**Kick-off: 30 L six-rotor crop-spraying drone**

Our customers are contractors who spray orchards and vineyards too steep or too wet for a tractor. They run their own machines and pay for every repair, so a crash must cost them a part and an hour, not a new aircraft. We need an electric six-rotor sprayer with a 30 L tank, standing on wheels. Plan on 100 a year.

What it must do:

- Spray at least 5 L/min in fine drops, and empty a full tank on one battery charge with enough left to fly home.
- Stay within 3.0 m wide, 2.4 m long and 1.1 m high with the rotors turning.
- Roll whole onto a trailer with 2.4 m between its sides, and be tied down there, empty, against 0.5 g of braking.
- Weigh no more than 45 kg with its battery and an empty tank, so that two people can lift it.
- Survive a 2 g landing with a full tank on two wheels, and a 100 N knock anywhere on the spray gear.
- Have its battery changed in under a minute, without tools, and with hands clear of the rotors.
- Have a damaged arm replaced on site with hand tools.
- Fill from a 38 mm hose, and drain without being tipped or lifted.
- Give the pilot a clear view ahead, and hold its height over uneven ground.

It works from 0 to 40 °C in sun, dust and its own spray, and is washed down daily.

We aim to sell it at 12,000 euros with one battery, which leaves about 7,000 for parts and labour.

We are a small general engineering firm with machining, sheet-metal, welding and assembly. Outside suppliers cover plastics, composites, castings, forgings, finishing and electronics.

**Design reasoning**

**Sixty-four kilograms, and thirty of them leave**

I estimate 34 kg dry with the battery, so 64 kg full. Parts not yet weighed could bring the dry mass nearer 39 kg, so I size for 70 kg. Loaded hover is then 70 × 9.81 / 6, or about 115 N per rotor. For gusts and climbing I want 200 N each: 1,200 N in all, 1.9 times the estimated full weight and 1.75 times the design weight.

The load shrinks during every flight, so the tank must sit under the centre of lift. The rotors' mean position is 9 mm behind the tank's middle. A full tank therefore unbalances the craft by only 294 N × 0.009 m = 2.6 N m.

**A rotor ring with a way in at the tail**

With 730 mm propellers, an even ring at the same tip gap would be only about 2.24 m wide. It would also leave 25 mm between the discs at nose and tail, just where the camera looks out and the battery should come in. I open the ring instead. Neighbours along each side keep a 25 mm tip gap, the rear pair leaves 290 mm, and the front pair leaves about 650 mm. The price is a width of 2.72 m.

**From battery to blade**

Each propeller sits directly on a bought outrunner, with no reducer to maintain. Hover takes 4.8 N m at 3,400 rpm against 5.5 rated. Full thrust takes 8.3 N m at 4,600 rpm against a 10 N m peak. The motor's two 15 × 28 × 7 ball bearings carry the 200 N pull.

Hover power is 6 × 4.8 × 356 rad/s = 10.3 kW. At about 88% efficiency that is 225 A from 51.8 V. The battery plug carries 350 A, and 600 A for ten seconds, against 540 A with all six controllers at their 90 A limit.

The blades are moulded in glass-filled nylon and swing on 8 mm shoulder screws. I estimate each blade's pull at 2.5 kN at full speed, which puts 2,500 / (2 × 50) = 25 MPa of shear in the screw. The screw is held above and below the blade by a milled hub and cap. The blades rise by 3.5°, so that their pull cancels most of the bending from lift.

**Arms that come out but do not fold**

Folding arms would shorten the craft for transport, but the spray frame ties the pods together and would have to come apart each time. Folding the blades alone brings the width to about 2.2 m, which fits the trailer. The arms stay fixed.

Carbon tube is the usual thought for arms. The six tubes total 4.4 m at 0.5 kg/m, or 2.2 kg in aluminium. Carbon of the same size would save under 1 kg out of 64, which I judge not worth its price. I take drawn 6061-T6, 50 × 1.2 mm. The middle arm is the worst: 200 N × 710 mm at the socket's mouth is 142 N m, or 65 MPa, and its end rises about 6 mm. A 40 mm tube of the same wall would bend twice as far.

Two identical moulded socket halves hold each arm between two 2 mm frame plates. Nylon creeps under a bolt, so aluminium pillars run from plate to plate and take the bolts' clamping. The middle arm's outer pair of pillars sees 200 × 905 / 70 = 2.6 kN, or 1.3 kN per M5 screw. In each pod, aluminium sleeves do the same between the bottom plate and the motor.

**Thirty litres between the legs**

A tank inside the body would raise it and crowd the battery. Hung between the legs it keeps the craft 950 mm high, and it can be reached from all sides. It is rotomoulded HDPE, translucent so that the level shows, and holds about 34 L to the brim. A deep fold in each flank makes a baffle across its middle, where a surge to and fro runs fastest. The two folds close 63% of the width and leave 105 mm between them, over the sump. Four hangers carry it from two extruded beams, through welded pads that spread the pull. The filler has a 64 mm bore and a sieve. A second neck underneath is both sump and drain, and both suction strainers stand in it. Its cap carries a ball valve and a hose tail.

**Spreading six litres a minute**

One nozzle under each motor would have to pass over 0.8 L/min, which means coarse drops. I use 18 hollow-cone tips at 0.33 L/min, 5.94 L/min together, on a frame of 25 mm tubes below the rotors. Each tip hangs on a short braided PVC hose, so that a struck one swings aside. Two diaphragm pumps of 3 L/min feed nine tips each. The tips need 2.5 bar and the anti-drip valves 0.5, from pumps rated at 4 bar. The long right-hand tube projects forward, which sets the craft's length at about 2.15 m.

**Legs, rails and wheels**

Legs of 30 × 1.5 mm aluminium run from milled sockets to two rails. A 2 g landing on two wheels puts 690 N on each. At a leg's socket the lever is 242 mm, so the bending is 167 N m, or 183 MPa if the rail gives no help. The steel axles see about 250 MPa at the foot.

**Dry boxes, leads and hoses**

The power board lies in a closed case between the plates. The flight electronics ride on a deck on four gel mounts, which sways near 27 Hz while the rotors turn at 57. Power and throttle leads run inside the arms, past bushes at both ends. The spray hoses are tied under the middle arms and follow the struts down. Camera and lamps look through a nose window, and three radars look ahead, behind and down.

**What a hundred a year pays for**

Pieces needed by the hundred justify moulds: sockets, pods, collars, clamps, saddles, rims and blades. One socket mould makes both halves, at 1,200 a year. The body shells are vacuum formed over simple tools. Odd shapes in small numbers, such as feet, eyes and caps, are printed in PA12 with no tooling. Plates are laser cut, and tubes are sawn and drilled in jigs. Motors, pumps, battery, controllers and sensors are bought.

**Assembly and repair**

The bottom plate takes pillars, beams and leg sockets, then the lower shell, tank and landing gear. Socket halves slide down the pillars and the top plate closes them in. Arms are built on the bench and pushed in. Board, battery tray and deck follow, then the spray frame, canopy, propellers and battery.

An arm is released by one cross bolt and two slackened clamp screws, once its strut is unclamped and, on a middle arm, the hose ties are cut. Its leads unplug deeper inside: the canopy comes off first, and for the middle and rear arms the battery and tray as well. That keeps the power board low and sheltered, but whether it fits the hour that a crash may cost is open. It must be timed, and the plugs moved out to the sockets' mouths if it takes longer.

**Check against the memo**

- Flow: met, 5.94 L/min by tip rating against 5. Even 5 needs only 2.5 × (5 / 5.94)² = 1.8 bar at the tips, which after the valves' 0.5 leaves 1.7 of the pumps' 4 bar for the hoses. Drop size and the evenness of the deposit are to be tested.
- A tank per charge: to be tested. Spraying takes 5.05 min, or 18.9 Ah of 30 if it hovered at full weight throughout.
- Size with rotors turning: met, 2.72 × 2.15 × 0.95 m against 3.0 × 2.4 × 1.1 m.
- Trailer width: met, about 2.2 m with blades folded along the craft, between sides 2.4 m apart.
- Tie-down: to be tested. Braking at 0.5 g pulls 39 kg with 191 N, or 96 N on each of two lashing eyes. The eyes face inward, so part of this pull comes from the side, and a strap that runs 45° down and 45° aside pulls twice as hard, with 192 N. That would put 90 MPa in a 5 mm loop of printed nylon, which breaks near 45. The loops are 9 mm thick and sized for 400 N, which leaves room for drawing the straps tight by hand: 29 MPa straight out, or 26 from the side.
- Mass: met by estimate, 34 kg of the 45 allowed, and still met at 39 kg. To be weighed.
- Hard landing: to be tested. One weak spot is the printed foot, at about 31 MPa. Another is each leg socket's two M6 screws, in one row on a 26 mm beam: if the rail gives no help, 690 N × 169 mm / 13 mm pulls them with 9 kN. That joint must be worked out before release.
- Knock on the spray gear: to be tested. At a nozzle bulb's belly, 100 N × 126 mm would put about 1,180 MPa in a rigid 5 mm steel stem, so each nozzle hangs on a hose with 38.5 mm of free length. Bending that square takes about 20 MPa × 291 mm⁴ × 1.57 / 38.5 mm = 237 N mm, or 2.4 N at the belly, and the nozzle swings aside. Even if the cold made the PVC ten times as stiff, 24 N would do it. If it is caught there, 100 N across the hose's upper end puts about 146 MPa in the threaded steel stub. Its sway in the rotor wash is to be tested. At the foot of the anti-drip valve, 100 N × 42.5 mm would put about 114 MPa in a 14 × 4 mm web of the nylon saddle, near its breaking strength when damp. The web is 7 mm thick, which leaves 37 MPa, or about 45 when a caught nozzle pulls at its hose. The tubes are to be tested: at the long tube's free end, 100 N gives 104 MPa in the tube and up to 84 MPa beside the strut's weld.
- Battery change: to be tested. It takes no tools, one pin and the remote's arming key, which comes out first and goes back last, and the pack passes 57 mm clear of each rear disc, but the operator must reach about half a metre past the rear spray tube, between discs 290 mm apart, for a 9.4 kg pack. Whether that keeps hands clear enough must be asked of the buyer; if not, the rear rotors must stand wider apart.
- Arm change with hand tools: to be tested. It takes the dismantling above, and the struts of the front and rear arms must also be eased over their spray tubes.
- Filling: to be tested. The 64 mm bore takes the hose, but only 79 mm lies between the open neck and the body, so each craft needs an elbow, mitred and welded from 38 mm tube, which isn't in the model yet. Its 25 mm spigot and the hose's 48 mm outside make 73 mm, which slips in under the body. The hose must come in aslant from the front, because the terrain radar leaves only 43 mm above the neck straight ahead.
- Draining: met. The drain cap is 199 mm off the ground, though a film stays on the flat floor. Opened by hand, that cap would pour leftover spray over the operator, so it carries a ball valve and a hose tail, whose lowest point is 162 mm off the ground.
- View and height-holding: to be tested.
- Heat, sun, dust, spray and washing: not shown. The flight electronics are IP65 and the speed controllers potted, but the battery and its plug, the motors, pumps, flow meters, radars and antenna have no stated rating. Their suppliers must give one, and motors and battery must be run at 40 °C.
- Cost: not costed. Parts and labour must be priced against the 7,000 euros before moulds are ordered. Aluminium tube, shared moulds, printed small parts and bought drives serve it.

Other weak spots are mine. The nozzle frame is not symmetrical: seven tips right, five left, four at the front left and two behind. Half a tank surging to and fro could bring the craft down. The baffle costs 2 L of volume, and whether it calms the surge enough is to be tested. The nylon blades need an overspeed and endurance test. The only power switch on the craft is at the tail; otherwise the pilot disarms by remote. Reaching it puts hands between rotors that may be live, so the remote has a removable arming key, and whoever reaches in takes it along. While the key is out or the link is down, the flight controller starts no stopped rotor. If either is lost in flight, the rotors keep turning. Both rules are to be tested with the blades off.

**Grounded until it is tested**

The arming key, the surge of half a tank and the blades' overspeed come first. No craft is sold until all three have passed.

design.py (build123d, millimetres) builds the pieces and their assembly, and ends with product, the parts list, where each made piece names the folder of its shop programs. Its other words: bodies: what moves as one, the first standing still; joins: how the copies of a body hold; joints: a tree, each at 0 in the pose drawn; stops: copies that meet at the end of a range; rolls: how it runs on the floor; cables: drawn only; order: each copy with the way it comes from, and how far; show: about six seconds of the product at work; along: threaded on before the wire is fixed; carries: the load of its use; yearly: how many are made in a year; spec: the ratings, loads, sizes and flows of such a product; drives: what moves each axis; tools: tool points with their payload; balances: it walks, flies, swims or balances; tolerances: datums, sizes and fits that matter, by piece. Part 1 of 5:

FILE: design.py
"""Six-rotor crop sprayer with a 30 L tank, four wheels and four nozzle booms. The nose points to -y."""

import functools
import math

from build123d import *


UP, DOWN = (Align.CENTER, Align.CENTER, Align.MIN), (Align.CENTER, Align.CENTER, Align.MAX)
DRAFT, PIN_DRAFT, RIB = 1, 0.6, 2.4  # on moulded bosses and ribs, and on core pins
SPLIT = 0.3  # each half of a clamp stops this short of the middle, so that its screws squeeze
CLEAR = {3: 3.4, 4: 4.5, 5: 5.5, 6: 6.6, 8: 9}  # clearance holes, by thread
PITCH = {3: 0.5, 4: 0.7, 5: 0.8, 6: 1, 8: 1.25, 10: 1.5}  # ISO coarse threads
FORMING_CLEAR, FORMING_PILOT, FORMING_BOSS = 3.8, 2.8, 9  # for 3.5 mm thread-forming screws
INSERT_D, INSERT_L, INSERT_BOSS = 5, 6, 10  # brass M4 inserts, for the screws that are undone in service
BOND, PRINT_BOND, GRIP = 0.1, 0.15, 0.08  # a glue line, and one in a sintered piece; the interference of a pressed ring or plug
COLLET_GRIP = 0.2  # a push-in fitting's toothed collet and O-ring, drawn as one tight bore

# Rotor layout: mirrored about the keel, with a wide gap for the nose camera
ARM_Z = 710
ARM_ANGLE = {"Front": 50, "Middle": 95, "Rear": 141}  # from the nose
ARM_ROOT_Y = {"Front": -25, "Middle": 0, "Rear": 35}  # where each arm's line crosses the keel
MOTOR_R = {"Front": 900, "Middle": 1000, "Rear": 810}
SOCKET_R = {"Front": 190, "Middle": 165, "Rear": 222}  # to each socket's outer bolts
ARMS = [("Front", 1), ("Middle", 1), ("Rear", 1), ("Rear", -1), ("Middle", -1), ("Front", -1)]  # anticlockwise from above
PROP_HEADING = [45, 27, 2, 42, 80, 2]

# Arms
ARM_D, ARM_WALL = 50, 1.2
ARM_BUSH_BORE, ARM_BUSH_L, ARM_BUSH_LIP = 44, 8, 1.5  # guards the leads at each end of an arm
ARM_PIN_D, ARM_PIN_H, ARM_PIN_HOLE = 7.9, 2.5, 8  # moulded pins clock each pod on its tube
SOCKET_BACK, SOCKET_FRONT, SOCKET_WALL, SOCKET_H = -80, 125, 2.7, 32
SOCKET_BOLTS = [(x, y) for x in (-70, 0) for y in (-32, 32)]
FRAME_PILLAR_D, FRAME_PILLAR_BORE, FRAME_PILLAR_TAP = 9, 4.2, 10  # metal from plate to plate: the frame bolts clamp no nylon
SOCKET_SLIP, SOCKET_COLUMN_D, SOCKET_RIB = 0.2, 13.4, 3
ARM_ROOT, SOCKET_STOP_D, SOCKET_GRIP_X = -76, 45, 70  # an arm slides in to the stop, and is gripped by the socket's outer end
ARM_BOLT_X, ARM_BOLT_HOLE, ARM_BOLT_SPAN, ARM_BOLT_PAD = 97, 5.3, 61, (12, 6)  # a cross bolt clocks and keeps it; with that out, it is drawn for transport
SOCKET_RING_D, SOCKET_RING_X, SOCKET_LUG, SOCKET_CREST_X = 70, (107, 122), (114.5, 33), 62
COLLAR_FROM, COLLAR_TO, COLLAR_WALL, COLLAR_RING_D, COLLAR_END_D = -175, -92, 3, 63, 65
COLLAR_SCREWS = [(-155, 31.5), (-136, 31.5), (-104, 34)]  # each boss stands in the shell's wall
LUG_H, COLLAR_CREST_Y = 8, 7

# Motor pods, about the motor's axis at the height of the arm
POD_R, POD_WALL = 63, 2.4
POD_TOP, POD_TOP_R, POD_TOP_ROUND = 32, 61.5, 10
POD_BOWL, POD_BOWL_R, POD_BOWL_ROUND = 38, 60.5, 9
POD_RING_R, POD_BOTTOM = 50, 49
POD_NECK_D, POD_NECK_TO, POD_PIN_X, ARM_END, POD_DRAIN_X, POD_DRAIN_D = 56, -125, -105, -50, -77, 5
POD_SCREW_R, POD_SCREW_ANGLES = 43, (-112, -40, 40, 112)  # uneven: clocks the motor's leads and clears every strut
POD_SLEEVE_D, POD_SLEEVE_WALL, POD_SLEEVE_SLIP = 7, 1.2, 0.2  # metal from plate to motor: the pod screws clamp no nylon
POD_BOSS_D, POD_BOSS_H = 11.2, 10
POD_VENT_ANGLES, POD_VENT_W, POD_VENT_H = (-150, -77, 0, 77, 150), 26, 8
POD_PLATE_D, POD_PLATE_T, INDEX_D = 98, 3, 4
ESC_D, ESC_H, ESC_SCREW_R, ESC_SCREW_ANGLES, ESC_FOOT = 62, 22, 36, (-22, 180), 3

# Motor: 96 mm stator, 36 slots, 42 poles
MOTOR_D, MOTOR_BASE_D, MOTOR_BASE_H, MOTOR_H, MOTOR_SPIGOT_D = 106, 110, 14, 60, 72
STATOR_D, STATOR_Z, STATOR_H, SLOTS, POLES = 96, 23, 22, 36, 42
MOTOR_BEARING, MOTOR_BEARING_Z = (15, 28, 7), (4, 44)  # 6902

# Folding propeller: 115 N and 4.8 N m at 3,400 rpm in loaded hover; 200 N and 8.3 N m at 4,600 rpm, when each blade pulls 2.5 kN at its pivot
PROP_D, PIVOT_R, PIVOT_D, PIVOT_L, PIVOT_SINK = 730, 26, 8, 25, 5  # each blade bolt's shoulder is held in both hub and cap
PIVOT_FIT, PIVOT_POSITION = 0.03, 0.03  # the shoulder is f9 in bores of H8, which lie this close to their places
HUB_D, HUB_BOSS_D, HUB_BOSS_H, HUB_SEAT, HUB_EAR_W, HUB_POST_W, HUB_SPIGOT_H = 44, 40, 3, 18, 20, 20, 4
HUB_SCREW_R, HUB_SCREW_ANGLES = 15.5, (70, 110, 250, 290)
HUB_CAP_T, HUB_CAP_H, HUB_CAP_HOLE, HUB_CAP_SINK, HUB_BLEND = 5, 9, 14, 7.5, 5.5
BLADE_EYE_D, BLADE_BOSS_D, BLADE_ROOT_T, BLADE_WASHER_T = 30, 16.6, 5.7, 1.6
BLADE_BUSH_D, BLADE_BUSH_L, BLADE_PLAY = 10, 10, 0.04  # a steel-backed bush lines each eye
BLADE_CORD, BLADE_GAP = 2, 1.6  # an O-ring under each blade, squeezed 20%, presses its washers
BLADE_CONE = 3.5  # the blade rises so that its pull cancels most of its lift's bending: the neck bears 19 MPa in hover and 31 at full speed
HUB_TOP = HUB_SEAT - PIVOT_SINK + PIVOT_L - HUB_CAP_T
BLADE_EYE_T = HUB_TOP - HUB_SEAT - 2 * BLADE_WASHER_T - BLADE_GAP
BLADE_ROWS = [  # from the pivot: span, chord, pitch angle at rest (full speed takes 1.6 degrees off), thickness, share of the chord ahead of the pivot, edge
    (7, 25, 0, 5.2, 0.5, 4.8), (20, 29, 2, 5.6, 0.5, 5.2), (35, 40, 13, 5.9, 0.44, 4.4), (52, 58, 22, 5.9, 0.35, 2.4), (72, 76, 25, 5.6, 0.3, 1.3),
    (95, 77, 25.5, 4.8, 0.3, 1.1), (130, 70, 23, 4.1, 0.31, 1.1), (175, 60, 19.5, 3.5, 0.33, 1.1), (218, 50, 17.5, 3, 0.36, 1.1),
    (260, 40, 15.5, 2.5, 0.39, 1.1), (297, 30, 14.5, 2.1, 0.42, 1.1), (325, 22, 13.5, 1.8, 0.45, 1.1), (PROP_D / 2 - PIVOT_R, 12, 13, 1.6, 0.45, 1.1)]
FOLD = 94  # a blade meets the hub's post

# Body shells, about the seam
SEAM_Z, SEAM_GAP, SHELL_WALL = 745, 0.8, 2
PLAN = [(84, -348, 40), (186, -250, 110), (190, 262, 30), (112, 338, 30)]  # right half of the outline: x, y, corner radius
CANOPY_DRAFT, BELLY_DRAFT, BELLY_DEPTH, BELLY_ROUND = 3, 5, 131, 32
CROWN_Y, CROWN_Z, ROOF_R, BROW_R, BROW_TURN = 42, 141, 1300, 440, 6
RIDGE_X, RIDGE_DROP, FACET_SLOPE, CREASE_R, SHOULDER_R = 78, 4, 26, 14, 8
HUMP_Z, HUMP_X, HUMP_Y, HUMP_SLOPE, STEP_Y, STEP_SLOPE = 126, 114, (122, 314), 50, 112, 25
NOTCHES = [(-236, -128), (-25, 59), (198, 312)]  # for the arms, along each side
NOTCH_DOWN, NOTCH_UP, NOTCH_R, NOTCH_X = 73, 22, 8, 131
WINDOW_W, WINDOW_H, WINDOW_R, WINDOW_DOWN, WINDOW_T, BEZEL_W, SEAL_W, SEAL_T = 136, 46, 13, 54, 2, 7, 4, 2
GRILLE_Y, GRILLE_W, GRILLE_L, GRILLE_R, GRILLE_DEEP, GRILLE_PITCH = -298, 122, 34, 6, 7, 6
VENT_Y, VENT_L, VENT_W, VENT_DOWN = 212, 110, 10, 9
LATCH_Y, LATCH_UP, LATCH_W, LATCH_H = (-82, 160), 13, 56, 36
FLANK_VENT_Y, FLANK_VENT_DOWN, FLANK_VENT_D = range(72, 128, 11), 22, 4
BAY_W, BAY_H, BAY_FROM = 184, 113, 312  # the battery slides out through the tail, and the canopy stays on
MAST_Y, MAST_D, MAST_H, MAST_FOOT_D, MAST_FOOT_H, MAST_BORE, ANTENNA_D, ANTENNA_H = 292, 16, 54, 22, 9, 6, 68, 24
MAST_ANGLES, MAST_SCREW_R, ANTENNA_SCREW_R, MAST_TAP = (90, 220, 320), 7.5, 15, 5.5  # uneven: the compass goes on one way only
MAST_HEAD_D, MAST_HEAD_T, MAST_PLATE_D, MAST_PLATE_T = 36, 2, 40, 1.5  # the plate spreads a knock over the thin canopy

# Centre frame
PLATE_T = 2
PLATE_LOW_Z, PLATE_TOP_Z = ARM_Z - SOCKET_H - PLATE_T, ARM_Z + SOCKET_H
PLATE_X, PLATE_CORNER = 176, 10
PLATE_SHOULDER = [(140, -190), (PLATE_X, -165)]
LOW_PLATE = [(64, -322), (84, -235), *PLATE_SHOULDER, (PLATE_X, 250), (160, 262)]  # right half of each outline
TOP_PLATE = [(50, -236), *PLATE_SHOULDER, (PLATE_X, 200), (130, 245), (50, 296)]
LOW_WINDOWS = [(0, -222, 110, 90), (0, -104, 100, 36), (0, 199, 116, 52), *[(x, y, 26, 64) for x in (-152, 152) for y in (-74, 130)],
               *[(x, 88, 44, 56) for x in (-96, 96)], *[(x, -50, 34, 26) for x in (-96, 96)], (0, 20, 80, 146)]  # x, y, width, length
HATCH = (0, 20, 140, 204)  # the power board lifts out through it
TOP_WINDOWS = [HATCH, (0, -170, 104, 52), (0, 224, 112, 84), *[(x, 90, 52, 54) for x in (-138, 138)], *[(x, -66, 30, 56) for x in (-147, 147)]]
SOCKET_WINDOW = (-35, 0, 46, 38)  # in both plates, between each socket's pillars
WINDOW_CORNER, EDGING_L, KEY_HOLE = 10, 110, 9  # key holes lie over the screws of the tank
TAB_W, TAB_H, BEND_R = 24, 20, 2
BEAM_L, BEAM_W, BEAM_H, BEAM_FLANGE, BEAM_WEB, BEAM_SLOT = 340, 26, 30, 2.5, 1.8, 7
BEAM_Z = PLATE_LOW_Z - BEAM_H
CLINCH = {3: (4.2, 6.3, 1.5), 4: (5.4, 7.9, 2), 5: (6.4, 8.7, 2)}  # shank, body, height
PILLARS = [(x, y) for x in (-130, 130) for y in (-48, 88)] + [(x, -250) for x in (-70, 70)]  # carry the lower shell
PILLAR_L, PILLAR_AF = 60, 7
BELLY_HOLE, GROMMET_D, GROMMET_BORE = (0, 150), 20, 15
CAMERA_Y, LAMP_X, CAMERA, LAMP = -305, 46, (30, 30, 26), (30, 26, 26)
NOSE_FEET, NOSE_FOOT_T = [(x, 21) for x in (-9, 9)], 2
RADAR, RADAR_Y, RADAR_SCREW = (76, 18, 40), (-222, 282), 28
TERRAIN_RADAR, TERRAIN_RADAR_Y, TERRAIN_SCREW, TERRAIN_EAR = (96, 60, 18), -275, 39, 10
TERRAIN_TILT, TERRAIN_DROP, TERRAIN_WALL = 15, 11, 2.4  # it looks ahead of plumb, and the tank lies 25 degrees off its axis

# Power board, about its middle
BOARD_W, BOARD_L, BOARD_T, BOARD_CORNER, BOARD_Y, BOARD_LIFT = 120, 190, 3.5, 30, HATCH[1], 15
BOARD_HOLES = [(x, y) for x in (-52, 52) for y in (-42, 42)] + [(0, -88), (0, 88)]
OUTLET_X, OUTLET_Y = (BOARD_W - BOARD_CORNER) / 2, (BOARD_L - BOARD_CORNER) / 2
OUTLETS = [(side * x, y, 90 + side * (turn - 90)) for side in (1, -1) for x, y,
           turn in ((OUTLET_X, -OUTLET_Y, -45), (BOARD_W / 2, -14, 0), (OUTLET_X, OUTLET_Y, 45))[::side]]  # one faces each arm
XT90, XT90_PITCH, XT90_BACK, XT90_PIN_BACK, XT90_HOLE, XT90_PLUG = (21, 21, 10), 10.9, 16, 19, 3.8, 16
TERMINALS, TERMINAL, TERMINAL_HOLE, LUG_BACK, LUG_H_POWER, WAVE_T = [(13.5, -70), (-13.5, -70)], (18, 18, 9), 9.2, 15, 26, 0.5  # plus, minus
LUG_W, LUG_T = 15, 2.5
FUSED_OUTLETS, XT30 = [(-13, 70), (13, 70), (0, -34)], (11, 6)  # XT30: left pump, right pump, power module
CASE_WALL, CASE_GAP, CASE_UNDER, CASE_OVER, CASE_LAP, CASE_BOSS_D = 1.2, 0.4, 4, 13, 4, 9  # a closed case keeps the spray off the board
CASE_DOME, CASE_DOME_Y = (46, 38, 27), 8  # over the capacitors
TOWER_H, TOWER_CAP_T, LEAD_D = 37, 2, 10  # each pole stands in a well of its own, which stops its lug from turning

# Battery and electronics deck
BATTERY, BATTERY_Y, BATTERY_R, BATTERY_CLEAR = (176, 276, 106), 166, 6, 3
BATTERY_GROOVE, BATTERY_HANDLE, BATTERY_LUG, BATTERY_BUTTON = (9, 3), (110, 34, 18, 86), (24, 22), (16, 44)  # its handle and switch face the tail
BATTERY_PLUG, BATTERY_PLUG_UP, PLUG_SCREW_X, PLUG_FOOT_T = (56, 26, 34), 21.5, 36, 3  # fixed: the pack slides onto it
TRAY_T, TRAY_H, TRAY_LIP, TRAY_GAP, TRAY_NOSE_W, TRAY_BOLT_HOLE = 1.5, 20, 10, 0.5, 170, 13  # the pack hangs by its grooves on the lips
TRAY_FROM, TRAY_SIDES_FROM, TRAY_TO, TRAY_WINDOWS = -2, 52, 328, [(0, 167, 122, 262)]
TRAY_SCREWS = [(side * x, y) for side in (-1, 1) for x, y in ((79, 44), (74, 252))]  # a driver reaches each past the lips
LOCK_AT, LOCK_D, LOCK_GRIP, LOCK_HOLE = (64, 316), 6, 20, 6.1  # a ball lock pin holds the pack on its plug
LOCK_TIP, LOCK_BALL, LOCK_OVER, LOCK_SHOULDER, LOCK_HANDLE, LOCK_BUTTON = 7, 2.2, 7, (10, 2), (32, 12, 13), (6, 5.5)
DECK_Y, DECK_W, DECK_L, DECK_H, DECK_SKIN, DECK_BOSS_H = -158, 170, 140, 7, 1.6, 2
DAMPER_D, DAMPER_H, DAMPER_PLATE, DAMPERS = 15, 15, 1.5, [(x, y) for x in (-46, 46) for y in (-50, 54)]
MODULES = {"Flight controller": ((72, 48, 22), (0, 36)), "Power module": ((56, 38, 16), (0, -34)), "Receiver": ((34, 52, 14), (-62, 0)),
           "Bus hub": ((34, 52, 14), (62, 0))}

# Landing gear
GEAR_Y, BEAM_SPAN = 50, 196
LEG_TOP_X, RAIL_X, FOOT_SPAN, AXLE_SPAN, WHEEL_X = 146, 290, 285, 365, 345
LEG_D, LEG_WALL, RAIL_WALL, RAIL_OVER = 30, 1.5, 1.2, 23
LEG_BLOCK, LEG_BLOCK_L, LEG_BLOCK_HEAD, LEG_BLOCK_R, LEG_SEAT, LEG_BOLT_AT, LEG_SCREW_R, LEG_SCREW_DEEP = 35, 64, 19, 4, 27, 53, 13, 15
EYE_AT, EYE_L, EYE_OUT, EYE_BAR, EYE_WALL, EYE_PAD_W = 88, 44, 22, 9, 2, 22  # a lashing eye on the inside of each leg, for 400 N
FOOT_D, FOOT_BACK, FOOT_SOCKET, FOOT_SEAT, FOOT_BOSS_D, FOOT_BOSS = 37, 42, 64, 20, 22, 19
BRACE_Z = 360
WHEEL_D, TYRE_W, KNOB_H, KNOBS = 176, 66, 4, 14
RIM_D, RIM_W, RIM_LIP_D, RIM_WALL, SPOKES, SPOKE_W, RIM_HUB_W = 106, 54, 114, 2.6, 6, 24, 40
WHEEL_BEARING = (10, 26, 8)  # 6000
AXLE_D, AXLE_HEAD, AXLE_HEAD_H, AXLE_L, AXLE_THREAD_L, SPACER_D = 10, 17, 6, 110, 19, 14
SLEEVE_PLAY, SLEEVE_FLANGE, AXLE_WASHER = 0.1, 20, (10.5, 20, 2)  # a sleeve takes the axle nut's pull past the hollow rail
RIM_SEAT_STOCK = 0.5
AXLE_Z = WHEEL_D / 2
LEG_RUN = Vector(RAIL_X - LEG_TOP_X, FOOT_SPAN - BEAM_SPAN, AXLE_Z - BEAM_Z)  # the rear right leg, from its beam down to its rail
LEG_LEAN = math.degrees(math.acos(-LEG_RUN.Z / LEG_RUN.length))
LEG_HEADING = math.degrees(math.atan2(LEG_RUN.Y, LEG_RUN.X))
LEG_RAKE = math.degrees(math.asin(LEG_RUN.Y / LEG_RUN.length))

# Tank, about its parting line
TANK_Y, TANK_Z, TANK_W, TANK_L, TANK_UP, TANK_DOWN = 40, 440, 290, 516, 65, 208
TANK_CORNER, TANK_ROUND, TANK_DRAFT, TANK_WALL, TANK_BEAD, TANK_PANEL = 44, 28, 1.5, 2.5, 4, 5
END_PANEL_W, SIDE_PANEL_W, SIDE_PANEL_Y, SCOOP_W, SCOOP_DEEP, SCOOP_IN = 136, 124, 116, 96, 20, 32
PANEL_FLARE, SCOOP_FLARE, BEAD_FLARE = 42, 30, 35
BAFFLE_IN, BAFFLE_W, BAFFLE_R = 90, 30, 12  # a fold in each flank checks the load's surge along the tank
FILLER_Y, FILLER_HOLE, FILLER_BORE, FILLER_FLANGE, FILLER_H, CAP_D, CAP_H = -128, 70, 64, 84, 30, 90, 29
FILLER_THREAD, FILLER_PITCH, FILLER_THREAD_L = 80, 6, 17  # the cap comes off in under three turns
SIEVE_D, SIEVE_H, SIEVE_LIP, SIEVE_SEAT, SIEVE_SEAT_DEEP = 62, 40, (67, 1.5), 67.5, 2
HANGER_X = 94
HANGERS = [(x, GEAR_Y + y) for y in (-BEAM_SPAN, BEAM_SPAN) for x in (-HANGER_X, HANGER_X)]
BOSS_D, BOSS_H, BOSS_WAIST_D, BOSS_TOP, HANGER_D, HANGER_WAIST_D, HANGER_STUD = 38, 20, 24, 38.5, 22, 14, 16
BOSS_HOLE, BOSS_DEEP, WELD_PLAY = 12, 20, 0.2
BOSS_INSERT_D, BOSS_INSERT_PITCH, BOSS_INSERT_L, BOSS_FLANGE = 12, 1.75, 17, (20, 1.5)  # each hanger clamps the pump tray to a metal insert
TANK_PAD, TANK_PAD_T, TANK_PAD_R = 66, 4, 16  # spreads each hanger's pull over a corner of the top
PORT_D, PORT_H, PORT_HOLE, G_HALF, G_HALF_PITCH = 36, 12, 25, 20.955, 1.814  # G1/2 ports
PICKUP_X, FLOAT_AT, SUMP_AT = 20, (0, 165), (0, TANK_Y)  # a second neck under the tank is its sump and drain, and holds both strainers
PICKUPS = [(x, TANK_Y) for x in (PICKUP_X, -PICKUP_X)]
DIP_D, STRAINER_D, STRAINER_H, STRAINER_GRIP = 10, 20, 26, 10  # with the sump's cap off, each strainer pulls off its dip tube
TANK_TOP = TANK_Z + TANK_UP
PUMP_TRAY_Z, PUMP_TRAY_T = TANK_TOP + TANK_PAD_T + BOSS_TOP + BOSS_FLANGE[1], 2
PUMP_TRAY = [(65, -60), (65, -166), (150, -188), (150, -174), (108, -132), (92, -112), (92, 220), (108, 234), (108, 260)]  # right half: open ahead, round the filler
PUMP_TRAY_WINDOWS = [(0, 40, 64, 150), (0, 186, 136, 104), *[(x, y, 26, 30) for x in (-62, 62) for y in (-22, 40, 102)]]
PUMP_Y, PUMP_AXIS, PUMP_D, PUMP_BACK, PUMP_HEAD_X, PUMP_HEAD, PUMP_PORT = TANK_Y, 27, 48, 24, 112, (40, 56, 52), 40
PUMP_FEET, METER_FEET, FOOT_T = [(x, y) for x in (44, 80) for y in (-30, 30)], [(-16, 0), (16, 0)], 6
METER_Y, METER_AXIS, METER_L, METER_EAR = 110, 16, 52, (60, 24)  # in line behind its pump's outlet
HOSE_D = 8

# Booms
BOOM_Z, BOOM_D, BOOM_WALL, BRACE_WALL, BOOM_OVER = 505, 25, 0.8, 1, 42
BOOM_CAP_W, BOOM_CAP_CORNER, BOOM_CAP_L, BOOM_CAP_DEEP, BOOM_CAP_R, BOOM_CAP_DRAIN = 33, 9, 14, 10, 3, 4
STRUT_D, STRUT_WALL, STRUT_ALONG, STRUT_OFF = 28, 1.2, 115, 16  # each strut lands this far along its tube from its pod
TEE_WALL, TEE_RUN, TEE_BRANCH, TEE_LUG = 3, 31, 52, 5
LONG_PITCH, SHORT_PITCH, CORNER_NOZZLE, RIGHT_NOZZLES, LEFT_NOZZLES, FRONT_NOZZLES, REAR_SADDLES = 310, 170, 48, 7, 5, 4, 3
REAR_FIRST_X, BOOM_TAIL = 625, 30
FEED_D, FEED_BORE, FEED_DROP, FEED_HOLE, UNION_D, UNION_L, UNION_STOP = 6, 4, 27, 2.5, 11, 32, 5
SADDLE_W, SADDLE_WALL, SADDLE_WEB, SADDLE_OUTLET, SADDLE_SCREW_UP, SADDLE_SLIT = 14, 3, 7, 41, 19, 2
SADDLE_TEE_D, SADDLE_BORE, SADDLE_STOP, CARTRIDGE_D, CARTRIDGE_L = 14.5, 5, 6, 10, 10  # a push-in cartridge seals each pipe in its saddle
FEED_PLAY = 0.5  # at each end of every pipe, for its growth in the sun
VALVE_D, VALVE_H, VALVE_STUD, STEM_D, STEM_BORE, STEM_L, STEM_THREAD, STEM_STUB = 26, 17, 10, 5, 3, 116, 10, 13  # the stub stands into the bulb
STEM_HOSE_D, STEM_TAIL, HEAD_TAIL, FERRULE_L = 9, 50, STEM_THREAD + 1.5, 8  # a hose between the stem and its head lets a struck nozzle swing aside
CONE_D, CONE_TOP_D, CONE_H, CONE_SEAT, CONE_NECK = 21, 9, 25, 7, 6
BULB_D, BULB_NECK_D, BULB_H, BULB_WALL, BULB_HOLE = 37, 15, 58, 1.2, 10.5  # a dry guard round the drop tube
DRIP_RING_BORE, DRIP_RING_CORD, DRIP_RING_UP = 4.5, 2, 8
DROP_D, DROP_BORE, DROP_L, DROP_SOCKET = 10, 5, 48, 11  # a clear tube from the stem to the spray tip
TIP_AF, TIP_H, TIP_STUD, JET_D = 8, 3, 12, 1


def arm_frame(kind, side):
    """x runs out along the arm from the keel."""
    return Pos(0, ARM_ROOT_Y[kind], ARM_Z) * Rot(0, 0, side * ARM_ANGLE[kind] - 90)


def polar(r, angle):
    return r * math.cos(math.radians(angle)), r * math.sin(math.radians(angle))


def tan(angle):
    return math.tan(math.radians(angle))


ARM_AT = [arm_frame(*arm) for arm in ARMS]
POD_AT = [arm_frame(kind, side) * Pos(MOTOR_R[kind], 0, 0) for kind, side in ARMS]
SOCKET_AT = [arm_frame(kind, side) * Pos(SOCKET_R[kind], 0, 0) for kind, side in ARMS]
BOOM_X = (POD_AT[0].position.X + POD_AT[1].position.X) / 2  # midway between the front and the middle pods
STRUT_ACROSS = BOOM_X - POD_AT[0].position.X
BOOM_FRONT, BOOM_REAR = POD_AT[0].position.Y - STRUT_ACROSS, POD_AT[2].position.Y + STRUT_ACROSS
STRUT_RUN = Vector(STRUT_ACROSS, STRUT_ALONG, 0) * (1 - STRUT_OFF / math.hypot(STRUT_ACROSS, STRUT_ALONG)) + Vector(0, 0,
        BOOM_Z - ARM_Z + POD_BOTTOM + POD_PLATE_T)
STRUT_WAYS = [((1, 0), (0, -1)), ((-1, 0), (0, 1)), ((0, 1), (-1, 0)), ((0, 1), (1, 0)), ((1, 0), (0, 1)), ((0, -1), (1, 0))]  # across to its boom, and along it
STRUT_DOWN = [Vector(across) * STRUT_RUN.X + Vector(along) * STRUT_RUN.Y + Vector(0, 0, STRUT_RUN.Z) for across, along in STRUT_WAYS]
STRUT_HEADINGS = [math.degrees(math.atan2(down.Y, down.X)) + 90 - side * ARM_ANGLE[kind] for down, (kind, side) in zip(STRUT_DOWN, ARMS)]  # from each arm
STRUT_LEAN = math.degrees(math.acos(-STRUT_RUN.Z / STRUT_RUN.length))
STRUT_SKEW = math.degrees(math.asin(STRUT_RUN.Y / STRUT_RUN.length))
TEES = {"Strut clamp": (BOOM_D, STRUT_D, STRUT_SKEW), "Corner clamp": (BOOM_D, BOOM_D, 0), "Brace clamp": (LEG_D, BOOM_D, LEG_RAKE)}  # run, branch, skew


def tee_seat(name):
    """From the middle of a tee to the square end of its branch tube."""
    run, branch, skew = TEES[name]
    return math.ceil(run / 2 / math.cos(math.radians(skew)) + branch / 2 * tan(skew) + 1)


BRACE_AT = Vector(LEG_TOP_X, BEAM_SPAN, BEAM_Z) + LEG_RUN * ((BRACE_Z - BEAM_Z) / LEG_RUN.Z)
RIGHT_Y = [BOOM_REAR - CORNER_NOZZLE - k * LONG_PITCH for k in range(RIGHT_NOZZLES)]
LEFT_Y = RIGHT_Y[:LEFT_NOZZLES]
FRONT_X = [-BOOM_X + CORNER_NOZZLE + k * SHORT_PITCH for k in range(FRONT_NOZZLES)]
REAR_X = [REAR_FIRST_X - k * SHORT_PITCH for k in range(REAR_SADDLES)]
TUBES = {  # outside, wall, length
    **{f"{kind} arm": (ARM_D, ARM_WALL, MOTOR_R[kind] + ARM_END - SOCKET_R[kind] - ARM_ROOT) for kind in ARM_ANGLE},
    "Leg": (LEG_D, LEG_WALL, LEG_RUN.length - LEG_SEAT - FOOT_SEAT),
    "Rail": (LEG_D, RAIL_WALL, 2 * (AXLE_SPAN + RAIL_OVER)),
    "Brace": (BOOM_D, BRACE_WALL, 2 * (BRACE_AT.Y - tee_seat("Brace clamp"))),
    "Right boom": (BOOM_D, BOOM_WALL, BOOM_REAR + BOOM_OVER - RIGHT_Y[-1] + BOOM_TAIL),
    "Left boom": (BOOM_D, BOOM_WALL, BOOM_REAR + BOOM_OVER - BOOM_FRONT - tee_seat("Corner clamp")),
    "Front boom": (BOOM_D, BOOM_WALL, FRONT_X[-1] + BOOM_TAIL + BOOM_X + BOOM_OVER),
    "Rear boom": (BOOM_D, BOOM_WALL, 2 * (BOOM_X - tee_seat("Corner clamp"))),
}
FEED_SPANS = {  # from the middle of a saddle to that of the next fitting
    "Long feed pipe": LONG_PITCH / 2, "Long link pipe": LEFT_Y[-1] - BOOM_FRONT,
    "Short feed pipe": SHORT_PITCH / 2, "Short link pipe": BOOM_X - REAR_X[0], "Short end pipe": CORNER_NOZZLE,
}
FEED_PIPES = {name: span - SADDLE_STOP - UNION_STOP - 2 * FEED_PLAY for name, span in FEED_SPANS.items()}


# Shared features

def half_section(points, rounds=(), plane=Plane.XZ):
    """A closed outline to revolve or extrude; rounds: (index of a corner, radius)."""
    with BuildSketch(plane) as section:
        with BuildLine():
            Polyline(*points, close=True)
        make_face()
        for k, radius in rounds:
            fillet(section.vertices().sort_by_distance((*points[k], 0))[0], radius)
    return section.sketch


def post(d, z0, z1):
    """A moulded boss, d across at z1 and widening toward z0 by the draft."""
    grown = d / 2 + abs(z1 - z0) * tan(DRAFT)
    with BuildPart() as boss:
        revolve(half_section([(0, z0), (grown, z0), (d / 2, z1), (0, z1)]), Axis.Z)
    return boss.part


def core_pins(places, d, top):
    """They rise from the joint face, and their draft leaves them d across at the top."""
    with BuildPart() as pins, Locations(*places):
        Cone(d / 2 + top * tan(PIN_DRAFT), d / 2, top, align=UP)
    return pins.part


def lug(x, y, d, reach=0):
    """The boss of a screw on a clamp half; it runs in to the wall by reach, at its full width."""
    with BuildPart() as boss:
        with BuildSketch():
            with Locations((x, y)):
                Circle(d / 2)
            if reach:
                with Locations((x, y - math.copysign(reach / 2, y))):
                    Rectangle(d, reach)
        extrude(amount=LUG_H, taper=2 * DRAFT)
    return boss.part


def clamp_holes(clear, seat):
    """Through two lugs of a clamp half: for its own screw, and for the insert that takes the other half's."""
    with BuildPart() as holes:
        with Locations(clear, seat):
            Cylinder(CLEAR[4] / 2, 4 * LUG_H)
        with Locations((*seat, LUG_H - INSERT_L)):
            Cylinder(INSERT_D / 2, 2 * LUG_H, align=UP)
    return holes.part


def crest(x0, x1, y, top, foot):
    """A rib along the back of a clamp half."""
    with BuildPart() as rib:
        with BuildSketch(Plane.XY.offset(top)):
            with Locations(((x0 + x1) / 2, y)):
                Rectangle(x1 - x0, RIB)
        extrude(amount=foot - top, taper=-2 * DRAFT)
    return rib.part


# Body shells

def plan(inset=0):
    """The body's outline at the seam."""
    corners = PLAN + [(-x, y, r) for x, y, r in PLAN[::-1]]
    with BuildSketch() as outline:
        add(half_section([c[:2] for c in corners], [(k, c[2]) for k, c in enumerate(corners)], Plane.XY))
        if inset:
            offset(amount=-inset)
    return outline.sketch


@functools.cache
def roof(inset=0):
    """A crowned ridge between two facets, swept over the brow and back along the crown."""
    out = Vector(0, -math.sin(math.radians(BROW_TURN)), math.cos(math.radians(BROW_TURN)))
    crown_axis = Vector(0, CROWN_Y, CROWN_Z - ROOF_R)
    wide, deep, ridge_r = 260, 300, (RIDGE_X ** 2 + RIDGE_DROP ** 2) / (2 * RIDGE_DROP)
    gable = RIDGE_X * tan(FACET_SLOPE) - RIDGE_DROP - inset / math.cos(math.radians(FACET_SLOPE))
    eaves = gable - wide * tan(FACET_SLOPE)
    with BuildSketch(Plane(crown_axis + out * ROOF_R, x_dir=(1, 0, 0), z_dir=Vector(1, 0, 0).cross(out))) as section:
        Polygon((0, gable), (-wide, eaves), (-wide, -deep), (wide, -deep), (wide, eaves), align=None)
        with Locations((0, -ridge_r)):
            Circle(ridge_r - inset, mode=Mode.INTERSECT)
        fillet(section.vertices().group_by(Axis.Y)[-1], CREASE_R - inset)
    with BuildPart() as swept:
        revolve(section.sketch, Axis(crown_axis + out * (ROOF_R - BROW_R), (1, 0, 0)), 62)
        revolve(section.sketch, Axis(crown_axis, (-1, 0, 0)), 26)
    return swept.part


@functools.cache
def canopy_body(inset, below):
    """The canopy as a solid, set in by inset and run on below the seam."""
    with BuildPart() as walls:
        extrude(plan(inset - below * tan(CANOPY_DRAFT)).moved(Pos(0, 0, -below)), 2 * CROWN_Z, taper=CANOPY_DRAFT)
    with BuildPart() as hump:  # over the battery
        deep = 50
        spread = deep / tan(HUMP_SLOPE) - inset / math.sin(math.radians(HUMP_SLOPE))
        with BuildSketch(Plane.XY.offset(HUMP_Z - deep)):
            with Locations((0, sum(HUMP_Y) / 2)):
                RectangleRounded(2 * (HUMP_X + spread), HUMP_Y[1] - HUMP_Y[0] + 2 * spread, 14 + spread)
        extrude(amount=deep - inset, taper=90 - HUMP_SLOPE)
    with BuildPart() as body:
        add(walls.part)
        add(roof(inset), mode=Mode.INTERSECT)
        sides = body.faces().filter_by(lambda f: abs(f.normal_at().Z) < 0.1)
        fillet([e for f in sides for e in f.edges() if min(v.Z for v in e.vertices()) > 1 - below], SHOULDER_R - inset)
        step = STEP_Y - inset / math.sin(math.radians(STEP_SLOPE))
        foot, top = step + (CROWN_Z - HUMP_Z + inset) / tan(STEP_SLOPE), CROWN_Z + 20
        extrude(half_section([(step - 20 / tan(STEP_SLOPE), top), (foot, HUMP_Z - inset), (450, HUMP_Z - inset), (450, top)], plane=Plane.YZ), 300, both=True,
                mode=Mode.SUBTRACT)
        add(hump.part & walls.part.moved(Pos(0, -SHOULDER_R, 0)))
    return body.part


def notches(height):
    """Openings for the arms in both flanks, reaching this far each way from the seam."""
    with BuildPart() as cuts:
        for side in (1, -1):
            with BuildSketch(Plane.YZ.offset(side * NOTCH_X)):
                for y0, y1 in NOTCHES:
                    with Locations(((y0 + y1) / 2, 0)):
                        RectangleRounded(y1 - y0, 2 * height, NOTCH_R)
            extrude(amount=side * NOTCH_X)
    return cuts.part


def grille_outline(grow=0):
    with BuildSketch() as outline:
        with Locations((0, GRILLE_Y)):
            RectangleRounded(GRILLE_W + 2 * grow, GRILLE_L + 2 * grow, GRILLE_R + grow)
    return outline.sketch


def vent_plane(side):
    """On the hump's flank: x along the craft, z out of the face."""
    run, fall = polar(VENT_DOWN, HUMP_SLOPE)
    return Plane((side * (HUMP_X + run), VENT_Y, HUMP_Z - fall), x_dir=(0, side, 0), z_dir=(side * fall, 0, run))


def latch_plane(side, y):
    """On the canopy's flank at a thumb screw: x along the craft, z out of the wall."""
    (x0, y0, _), (x1, y1, _) = PLAN[1:3]
    along = Vector(side * (x1 - x0), y1 - y0, 0).normalized()
    out = (Vector(side * (y1 - y0), x0 - x1, 0).normalized() + Vector(0, 0, tan(CANOPY_DRAFT))).normalized()
    return Plane((side * (x0 + (x1 - x0) * (y - y0) / (y1 - y0) - LATCH_UP * tan(CANOPY_DRAFT)), y, LATCH_UP), x_dir=along * side, z_dir=out)


LATCHES = [(side, y) for y in LATCH_Y for side in (1, -1)]
MAST_SCREWS, ANTENNA_SCREWS = [[polar(r, angle) for angle in MAST_ANGLES] for r in (MAST_SCREW_R, ANTENNA_SCREW_R)]
MAST_HOLES = {MAST_BORE + 1: [(0, 0)], CLEAR[3]: MAST_SCREWS}


@functools.cache
def make_canopy():
    with BuildPart() as canopy:
        add(canopy_body(0, 12))
        add(canopy_body(SHELL_WALL, 30), mode=Mode.SUBTRACT)
        split(bisect_by=Plane.XY.offset(SEAM_GAP))
        add(notches(NOTCH_UP), mode=Mode.SUBTRACT)
        extrude(grille_outline(), CROWN_Z, mode=Mode.SUBTRACT)
        with BuildSketch(vent_plane(1), vent_plane(-1)):
            SlotOverall(VENT_L, VENT_W)
        extrude(amount=2 * SHELL_WALL, both=True, mode=Mode.SUBTRACT)
        with Locations(*[latch_plane(*latch) for latch in LATCHES]):
            Cylinder(CLEAR[6] / 2, 4 * SHELL_WALL, mode=Mode.SUBTRACT)  # oversize: the shell grows more than the frame
        with BuildSketch(Plane.XZ.offset(-BAY_FROM)):
            RectangleRounded(BAY_W, 2 * BAY_H, NOTCH_R)
        extrude(amount=-BAY_H, mode=Mode.SUBTRACT)
        for d, places in MAST_HOLES.items():
            with Locations(*[(x, MAST_Y + y, HUMP_Z) for x, y in places]):
                Cylinder(d / 2, 4 * SHELL_WALL, mode=Mode.SUBTRACT)
    return canopy.part


@functools.cache
def belly_body(inset, above):
    """The lower shell as a solid, set in by inset and run on above the seam."""
    with BuildPart() as body:
        extrude(plan(inset / math.cos(math.radians(BELLY_DRAFT)) - above * tan(BELLY_DRAFT)).moved(Pos(0, 0, above)), inset - BELLY_DEPTH - above,
                taper=BELLY_DRAFT)
        fillet(body.faces().sort_by(Axis.Z)[0].edges(), BELLY_ROUND - inset)
    return body.part


WINDOW_PLANE = Plane((0, PLAN[0][1] + WINDOW_DOWN * tan(BELLY_DRAFT), -WINDOW_DOWN), x_dir=(1, 0, 0), z_dir=(0, -1, -tan(BELLY_DRAFT)))
LEGS = [(1, -1), (1, 1), (-1, 1), (-1, -1)]  # side, end
LEG_HOLE, LEG_HOLE_OUT, HANGER_HOLE, LEAD_HOLE = (56, 46, 8), 16, HANGER_D + 3, 12
FLANK_VENTS = [Plane((side * PLAN[1][0], y, -FLANK_VENT_DOWN), z_dir=(side, 0, 0)) for side in (1, -1) for y in FLANK_VENT_Y]


def leg_heading(side, end):
    return math.degrees(math.atan2(end * LEG_RUN.Y, side * LEG_RUN.X))


LEG_HOLE_AT = [Pos(side * LEG_TOP_X, GEAR_Y + end * BEAM_SPAN) * Rot(0, 0, leg_heading(side, end)) * Pos(LEG_HOLE_OUT, 0) for side, end in LEGS]
BELLY_HOLES = {HANGER_HOLE: HANGERS, GROMMET_D: [BELLY_HOLE], LEAD_HOLE: [(0, TERRAIN_RADAR_Y)], CLEAR[5]: PILLARS}  # oversize for M4: the shell grows more than the frame


@functools.cache
def make_lower_shell():
    with BuildPart() as shell:
        add(belly_body(0, 0))
        add(belly_body(SHELL_WALL, 12), mode=Mode.SUBTRACT)
        add(notches(NOTCH_DOWN), mode=Mode.SUBTRACT)
        with BuildSketch(Plane.XZ.shift_origin((0, 0, -WINDOW_DOWN)).offset(-WINDOW_PLANE.origin.Y)):
            RectangleRounded(WINDOW_W, WINDOW_H, WINDOW_R)
        extrude(amount=4 * SHELL_WALL, both=True, mode=Mode.SUBTRACT)
        with BuildSketch(Plane.XY.offset(-BELLY_DEPTH)):
            with Locations(*LEG_HOLE_AT):
                RectangleRounded(*LEG_HOLE)
            for d, places in BELLY_HOLES.items():
                with Locations(*places):
                    Circle(d / 2)
        extrude(amount=BELLY_DEPTH - NOTCH_DOWN, mode=Mode.SUBTRACT)
        with Locations(*FLANK_VENTS):
            Cylinder(FLANK_VENT_D / 2, 8 * SHELL_WALL, mode=Mode.SUBTRACT)
    return shell.part


def make_bezel():
    with BuildPart() as bezel:
        with BuildSketch(Plane.XY.offset(BOND)):
            RectangleRounded(WINDOW_W + 2 * BEZEL_W, WINDOW_H + 2 * BEZEL_W, WINDOW_R + BEZEL_W)
        extrude(amount=3, taper=35)
        with BuildSketch(Plane.XY.offset(BOND)):
            RectangleRounded(WINDOW_W - 0.8, WINDOW_H - 1, WINDOW_R - 0.4)
        extrude(amount=-5)
        with BuildSketch(Plane.XY.offset(-WINDOW_T)):  # the pane's rebate
            RectangleRounded(WINDOW_W - 4, WINDOW_H - 4, WINDOW_R - 2)
        extrude(amount=10, mode=Mode.SUBTRACT)
        with BuildSketch():
            RectangleRounded(WINDOW_W - 10, WINDOW_H - 10, WINDOW_R - 5)
        extrude(amount=10, both=True, mode=Mode.SUBTRACT)
        chamfer(bezel.faces().sort_by(Axis.Z)[-1].inner_wires()[0].edges(), 1.5, 3)
    return bezel.part


def make_window():
    with BuildPart() as pane:
        with BuildSketch():
            RectangleRounded(WINDOW_W - 4.8, WINDOW_H - 4.8, WINDOW_R - 2.4)
        extrude(amount=WINDOW_T)
    return pane.part


def make_window_seal():
    with BuildPart() as seal:
        with BuildSketch():
            RectangleRounded(WINDOW_W - 4.4, WINDOW_H - 4.4, WINDOW_R - 2.2)
            offset(amount=-SEAL_W, mode=Mode.SUBTRACT)
        extrude(amount=SEAL_T)
    return seal.part


TERRAIN_PLANE = Plane(Pos(0, 0, -TERRAIN_DROP) * Rot(-TERRAIN_TILT, 0, 0))  # the terrain radar's back, from the belly
TERRAIN_SCREWS = [(x, 0) for x in (-TERRAIN_SCREW, TERRAIN_SCREW)]


def make_radar_mount():
    """A hollow wedge, bonded under the chin."""
    with BuildPart() as mount:
        with BuildSketch(Plane.XY.offset(-PRINT_BOND)):
            RectangleRounded(*TERRAIN_RADAR[:2], 6)
        extrude(amount=-2 * TERRAIN_DROP)
        split(bisect_by=TERRAIN_PLANE)
        with BuildSketch():
            RectangleRounded(TERRAIN_RADAR[0] - 2 * TERRAIN_WALL, TERRAIN_RADAR[1] - 2 * TERRAIN_WALL, 4)
            with Locations(*[(math.copysign(TERRAIN_RADAR[0] / 2, x), y) for x, y in TERRAIN_SCREWS]):
                SlotCenterToCenter(TERRAIN_RADAR[0] - 2 * TERRAIN_SCREW, INSERT_BOSS + 3, mode=Mode.SUBTRACT)
        extrude(amount=-2 * TERRAIN_DROP, mode=Mode.SUBTRACT)
        with Locations(TERRAIN_PLANE), Locations(*TERRAIN_SCREWS):
            Cylinder(INSERT_D / 2, INSERT_L + 2, align=UP, mode=Mode.SUBTRACT)
    return mount.part


def make_grille():
    """A sunk mesh, bonded under the brow by its flange."""
    def layer(grow, outer, inner):
        return (extrude(grille_outline(grow), CROWN_Z, mode=Mode.PRIVATE) & roof(outer)) - roof(inner)

    with BuildPart() as grille:
        add(layer(-0.4, 0, GRILLE_DEEP))
        add(layer(5, SHELL_WALL + BOND, 2 * SHELL_WALL))
        add(layer(-2.5, -1, GRILLE_DEEP - 2), mode=Mode.SUBTRACT)
        with BuildSketch():
            with Locations((0, GRILLE_Y)), GridLocations(GRILLE_PITCH, GRILLE_PITCH, int(GRILLE_W / GRILLE_PITCH) - 2, int(GRILLE_L / GRILLE_PITCH) - 1):
                Rectangle(GRILLE_PITCH - 1.6, GRILLE_PITCH - 1.6)
        extrude(amount=CROWN_Z, mode=Mode.SUBTRACT)
    return grille.part


def make_side_vent():
    """Bonded under the hump's flank by its flange."""
    with BuildPart() as vent:
        with BuildSketch(Plane.XY.offset(-SHELL_WALL - BOND)):
            SlotOverall(VENT_L + 6, VENT_W + 5)
        extrude(amount=-1.2)
        with BuildSketch():
            SlotOverall(VENT_L - 0.8, VENT_W - 0.8)
        extrude(amount=-6)
        with BuildSketch(Plane.XY.offset(-4.5)):
            SlotOverall(VENT_L - 3.2, VENT_W - 3.2)
        extrude(amount=8, mode=Mode.SUBTRACT)
        with GridLocations(10, 0, 10, 1):
            Box(6, 3, 20, mode=Mode.SUBTRACT)
    return vent.part


def make_latch_plate():
    """Bonded to the canopy under a rear thumb screw; its skirt guides the canopy over the seam."""
    with BuildPart() as plate:
        with BuildSketch(Plane.XY.offset(BOND)):
            with Locations((0, -4)):
                RectangleRounded(LATCH_W, LATCH_H, 5)
        extrude(amount=3 - BOND)
        chamfer(plate.faces().sort_by(Axis.Z)[-1].edges(), 1)
        Cylinder(CLEAR[6] / 2, 10, mode=Mode.SUBTRACT)
    return plate.part


MAST_PROFILE = [(MAST_FOOT_D / 2, 0), (MAST_FOOT_D / 2, MAST_FOOT_H), (MAST_D / 2, MAST_FOOT_H), (MAST_D / 2, MAST_H - MAST_HEAD_T),
                (MAST_HEAD_D / 2, MAST_H - MAST_HEAD_T), (MAST_HEAD_D / 2, MAST_H)]
ANTENNA_SOCKET = 10


def make_mast():
    with BuildPart() as mast:
        add(turned(MAST_PROFILE, MAST_BORE))
        with Locations(*MAST_SCREWS):
            Cylinder(3 / 2, MAST_TAP, align=UP, mode=Mode.SUBTRACT)  # M3
        with Locations(*[(x, y, MAST_H) for x, y in ANTENNA_SCREWS]):
            Hole(CLEAR[3] / 2, MAST_HEAD_T)
    return mast.part


def make_mast_plate():
    with BuildPart() as plate:
        Cylinder(MAST_PLATE_D / 2, MAST_PLATE_T, align=UP)
        for d, places in MAST_HOLES.items():
            with Locations(*places):
                Hole(d / 2)
    return plate.part


def make_antenna():
    with BuildPart() as antenna:
        r = ANTENNA_D / 2
        revolve(half_section([(0, 0), (r, 0), (r - 2, ANTENNA_H), (0, ANTENNA_H)], [(1, 3), (2, 14)]), Axis.Z)
        Cylinder(MAST_BORE / 2, ANTENNA_SOCKET, align=UP, mode=Mode.SUBTRACT)
        with Locations(*ANTENNA_SCREWS):
            Cylinder(3 / 2, MAST_TAP, align=UP, mode=Mode.SUBTRACT)
    return antenna.part


# Arms and pods

def arm_bore(x0, x1, d=ARM_D):
    return Solid.make_cylinder(d / 2, x1 - x0, Plane.YZ.offset(x0))


def arm_pin(x):
    """Stands into the bore of an upper half."""
    return post(ARM_PIN_D - 0.1, ARM_D / 2 + 1, ARM_D / 2 - ARM_PIN_H).moved(Pos(x, 0, 0))


def socket_bore(over):
    """From the back: the stop, a slip fit, the length that grips, and the lead-in. Across it lies the groove for the arm's bolt."""
    r, slip, stop, face = ARM_D / 2, (ARM_D + SOCKET_SLIP) / 2, SOCKET_STOP_D / 2, ARM_ROOT - ARM_BUSH_LIP - 0.3
    with BuildPart() as bore:
        revolve(half_section([(SOCKET_BACK - over, 0), (SOCKET_BACK - over, stop), (face - 0.3, stop), (face, slip), (SOCKET_GRIP_X - 5, slip), (SOCKET_GRIP_X, r),
                              (SOCKET_FRONT - 2, r), (SOCKET_FRONT, r + 0.8), (SOCKET_FRONT + over, r + 0.8), (SOCKET_FRONT + over, 0)], plane=Plane.XY), Axis.X)
        with Locations((ARM_BOLT_X, 0, 0)):
            Cylinder(ARM_BOLT_HOLE / 2, ARM_BOLT_SPAN + 2 * over, rotation=(90, 0, 0))
    return bore.part


def socket_pins():
    return core_pins(SOCKET_BOLTS, FRAME_PILLAR_D + SOCKET_SLIP, SOCKET_H)


def make_arm_socket():
    """Two of these, one turned over, slide down the frame pillars and meet on their columns. Their outer ends close on the arm."""
    r, ring = ARM_D / 2 + SOCKET_WALL, SOCKET_RING_D / 2
    rings = [point for x in SOCKET_RING_X for point in ((x - 2, r), (x - 1.2, ring), (x + 1.2, ring), (x + 2, r))]
    lugs = [(SOCKET_LUG[0], side * SOCKET_LUG[1]) for side in (1, -1)]
    with BuildPart() as socket:
        revolve(half_section([(SOCKET_BACK, 0), (SOCKET_BACK, SOCKET_STOP_D / 2), (SOCKET_BACK + 0.6, r), *rings[:-1], (SOCKET_FRONT, ARM_D / 2 + 0.8),
                              (SOCKET_FRONT, 0)], plane=Plane.XY), Axis.X)
        (x0, y0), (x1, y1) = SOCKET_BOLTS[0], SOCKET_BOLTS[-1]
        with BuildSketch(Plane.XY.offset(SOCKET_H)):  # ribs that bear on the frame plate
            with Locations((x0, 0), (x1, 0)):
                Rectangle(SOCKET_RIB, y1 - y0)
        extrude(amount=-SOCKET_H, taper=-DRAFT)
        add(crest(SOCKET_CREST_X, SOCKET_RING_X[1], 0, SOCKET_H, ARM_D / 2))
        with BuildSketch():
            with Locations((ARM_BOLT_X, 0)):
                Rectangle(ARM_BOLT_PAD[0], ARM_BOLT_SPAN)
        extrude(amount=ARM_BOLT_PAD[1], taper=PIN_DRAFT)
        for at in lugs:
            add(lug(*at, INSERT_BOSS, SOCKET_LUG[1] - ARM_D / 2))
        split(bisect_by=Plane.XY.offset(SPLIT))
        with Locations(*SOCKET_BOLTS):
            add(post(SOCKET_COLUMN_D, 0, SOCKET_H))
        add(socket_pins(), mode=Mode.SUBTRACT)
        add(socket_bore(1), mode=Mode.SUBTRACT)
        add(clamp_holes(*lugs), mode=Mode.SUBTRACT)
    return socket.part


FRAME_PILLAR_PROFILE = [(FRAME_PILLAR_D / 2 - 0.3, 0), (FRAME_PILLAR_D / 2, 0.3), (FRAME_PILLAR_D / 2, 2 * SOCKET_H - 0.3), (FRAME_PILLAR_D / 2 - 0.3, 2 * SOCKET_H)]


def make_frame_pillar():
    with BuildPart() as pillar:
        add(turned(FRAME_PILLAR_PROFILE, FRAME_PILLAR_BORE))
        with Locations((0, 0, FRAME_PILLAR_TAP), (0, 0, 2 * SOCKET_H)):
            Cylinder(5 / 2, FRAME_PILLAR_TAP, align=DOWN, mode=Mode.SUBTRACT)  # M5
    return pillar.part


def collar_bore(over):
    """Steps down from the pod's neck to the arm."""
    with BuildPart() as bore:
        revolve(half_section([(COLLAR_FROM - over, 0), (COLLAR_FROM - over, ARM_D / 2), (POD_NECK_TO - 2, ARM_D / 2), (POD_NECK_TO - 0.5, POD_NECK_D / 2),
                              (COLLAR_TO + over, POD_NECK_D / 2), (COLLAR_TO + over, 0)], plane=Plane.XY), Axis.X)
    return bore.part

def make_tip_collar():
    """Two of these, one turned over, draw the pod's neck onto the arm."""
    slim, wide, ring = ARM_D / 2 + COLLAR_WALL + 1, POD_NECK_D / 2 + COLLAR_WALL, COLLAR_RING_D / 2
    with BuildPart() as collar:
        revolve(half_section([(COLLAR_FROM, 0), (COLLAR_FROM, ARM_D / 2), (COLLAR_FROM + 1.5, ring), (COLLAR_FROM + 4.5, ring), (COLLAR_FROM + 5.5, slim),
                              (COLLAR_FROM + 10, slim), (COLLAR_FROM + 11, ring - 1),
                              (COLLAR_FROM + 13, ring - 1), (COLLAR_FROM + 14, slim), (POD_NECK_TO - 6, slim), (POD_NECK_TO - 2, wide), (COLLAR_TO - 5, wide),
                              (COLLAR_TO - 4, COLLAR_END_D / 2), (COLLAR_TO - 1, COLLAR_END_D / 2), (COLLAR_TO, POD_NECK_D / 2), (COLLAR_TO, 0)],
                             plane=Plane.XY), Axis.X)
        for side in (1, -1):
            add(crest(COLLAR_FROM + 12, COLLAR_TO - 3, side * COLLAR_CREST_Y, COLLAR_END_D / 2, ARM_D / 2))
        for x, y in COLLAR_SCREWS:
            for side in (1, -1):
                add(lug(x, side * y, FORMING_BOSS - 1, y - ARM_D / 2))
        split(bisect_by=Plane.XY.offset(SPLIT))
        add(collar_bore(1), mode=Mode.SUBTRACT)
        for side, d in ((1, FORMING_CLEAR), (-1, FORMING_PILOT)):
            with Locations(*[(x, side * y) for x, y in COLLAR_SCREWS]):
                Cylinder(d / 2, 3 * LUG_H, mode=Mode.SUBTRACT)
    return collar.part


POD_SCREWS = [polar(POD_SCREW_R, angle) for angle in POD_SCREW_ANGLES]


def pod_body(upper, inset):
    """A pod half as a solid, rising from its joint face. The lower half is turned over when it is fitted."""
    if upper:
        points = [(0, 0), (POD_R - inset, 0), (POD_TOP_R - inset, POD_TOP - inset), (0, POD_TOP - inset)]
        rounds = [(2, POD_TOP_ROUND - inset)]
    else:
        points = [(0, 0), (POD_R - inset, 0), (POD_BOWL_R - inset, POD_BOWL - inset), (POD_RING_R + 1 - inset, POD_BOWL - inset),
                  (POD_RING_R - inset, POD_BOTTOM), (0, POD_BOTTOM)]
        rounds = [(2, POD_BOWL_ROUND - inset)]
    with BuildPart() as body:
        revolve(half_section(points, rounds), Axis.Z)
    return body.part


def pod_vents():
    with BuildPart() as vents:
        for angle in POD_VENT_ANGLES:
            extrude(half_section([(-POD_VENT_W / 2, POD_BOTTOM - POD_VENT_H), (POD_VENT_W / 2, POD_BOTTOM - POD_VENT_H), (POD_VENT_W / 2 + 1, POD_BOTTOM + 1),
                                  (-POD_VENT_W / 2 - 1, POD_BOTTOM + 1)], plane=Plane.YZ.rotated((0, 0, angle))), POD_R)
    return vents.part


def neck_gap(over):
    """What the neck leaves open at its joint face: room for the collar to close it on the arm, and a drain in each flank."""
    with BuildPart() as gap:
        with Locations((-POD_R - 1, 0, 0)):
            Box(-POD_NECK_TO - POD_R + over, POD_NECK_D + 2 * over, 2 * SPLIT, align=(Align.MAX, Align.CENTER, Align.CENTER))
        with Locations((POD_DRAIN_X, 0, 0)):
            Cylinder(POD_DRAIN_D / 2, POD_NECK_D + 2 * over, rotation=(90, 0, 0))
    return gap.part


def pod_bosses(upper):
    """Each takes a sleeve, and runs out into the wall."""
    height, wall = (POD_TOP, POD_R) if upper else (POD_BOTTOM, POD_RING_R)
    with BuildPart() as bosses:
        with BuildSketch(Plane.XY.offset(height - POD_BOSS_H)):
            with Locations(*POD_SCREWS):
                Circle(POD_BOSS_D / 2)
            with Locations(*[Rot(0, 0, angle) * Pos((POD_SCREW_R + wall) / 2, 0) for angle in POD_SCREW_ANGLES]):
                Rectangle(wall - POD_SCREW_R, RIB - 0.6 if upper else POD_BOSS_D - 1)
        extrude(amount=POD_BOSS_H, taper=-DRAFT)
        add(pod_body(upper, 0), mode=Mode.INTERSECT)
    return bosses.part


def pod_half(upper):
    with BuildPart() as half:
        add(pod_body(upper, 0))
        revolve(half_section([(POD_NECK_TO, 0), (POD_NECK_TO, ARM_D / 2), (POD_NECK_TO + 1, POD_NECK_D / 2), (ARM_END, POD_NECK_D / 2), (ARM_END, 0)],
                             plane=Plane.XY), Axis.X)
        split(bisect_by=Plane.XY)
        add(pod_body(upper, POD_WALL), mode=Mode.SUBTRACT)
        add(arm_bore(POD_NECK_TO - 1, 0), mode=Mode.SUBTRACT)
        add(neck_gap(1), mode=Mode.SUBTRACT)
        add(arm_pin(POD_PIN_X))
        if upper:
            with Locations((0, 0, POD_TOP)):
                Cylinder(MOTOR_SPIGOT_D / 2 + 0.15, 3 * POD_WALL, mode=Mode.SUBTRACT)
        else:
            add(pod_vents(), mode=Mode.SUBTRACT)
        add(pod_bosses(upper))
        add(core_pins(POD_SCREWS, POD_SLEEVE_D + POD_SLEEVE_SLIP, POD_TOP if upper else POD_BOTTOM), mode=Mode.SUBTRACT)
    return half.part


def make_upper_pod():
    return pod_half(True)


def make_lower_pod():
    return pod_half(False)


POD_SLEEVE_L = POD_TOP + POD_BOTTOM


def make_pod_sleeve():
    return tube(POD_SLEEVE_D, POD_SLEEVE_WALL, POD_SLEEVE_L)


ESC_SCREWS = [polar(ESC_SCREW_R, angle) for angle in ESC_SCREW_ANGLES]


def pod_plate_blank():
    """The welding jig holds the strut in one place; its pin enters the notch that turns the plate to that pod's heading."""
    with BuildSketch() as blank:
        Circle(POD_PLATE_D / 2)
        with Locations(*POD_SCREWS):
            Circle(CLEAR[4] / 2, mode=Mode.SUBTRACT)
        with Locations(*[polar(POD_PLATE_D / 2, heading) for heading in STRUT_HEADINGS]):
            Circle(INDEX_D / 2, mode=Mode.SUBTRACT)
    return blank.sketch
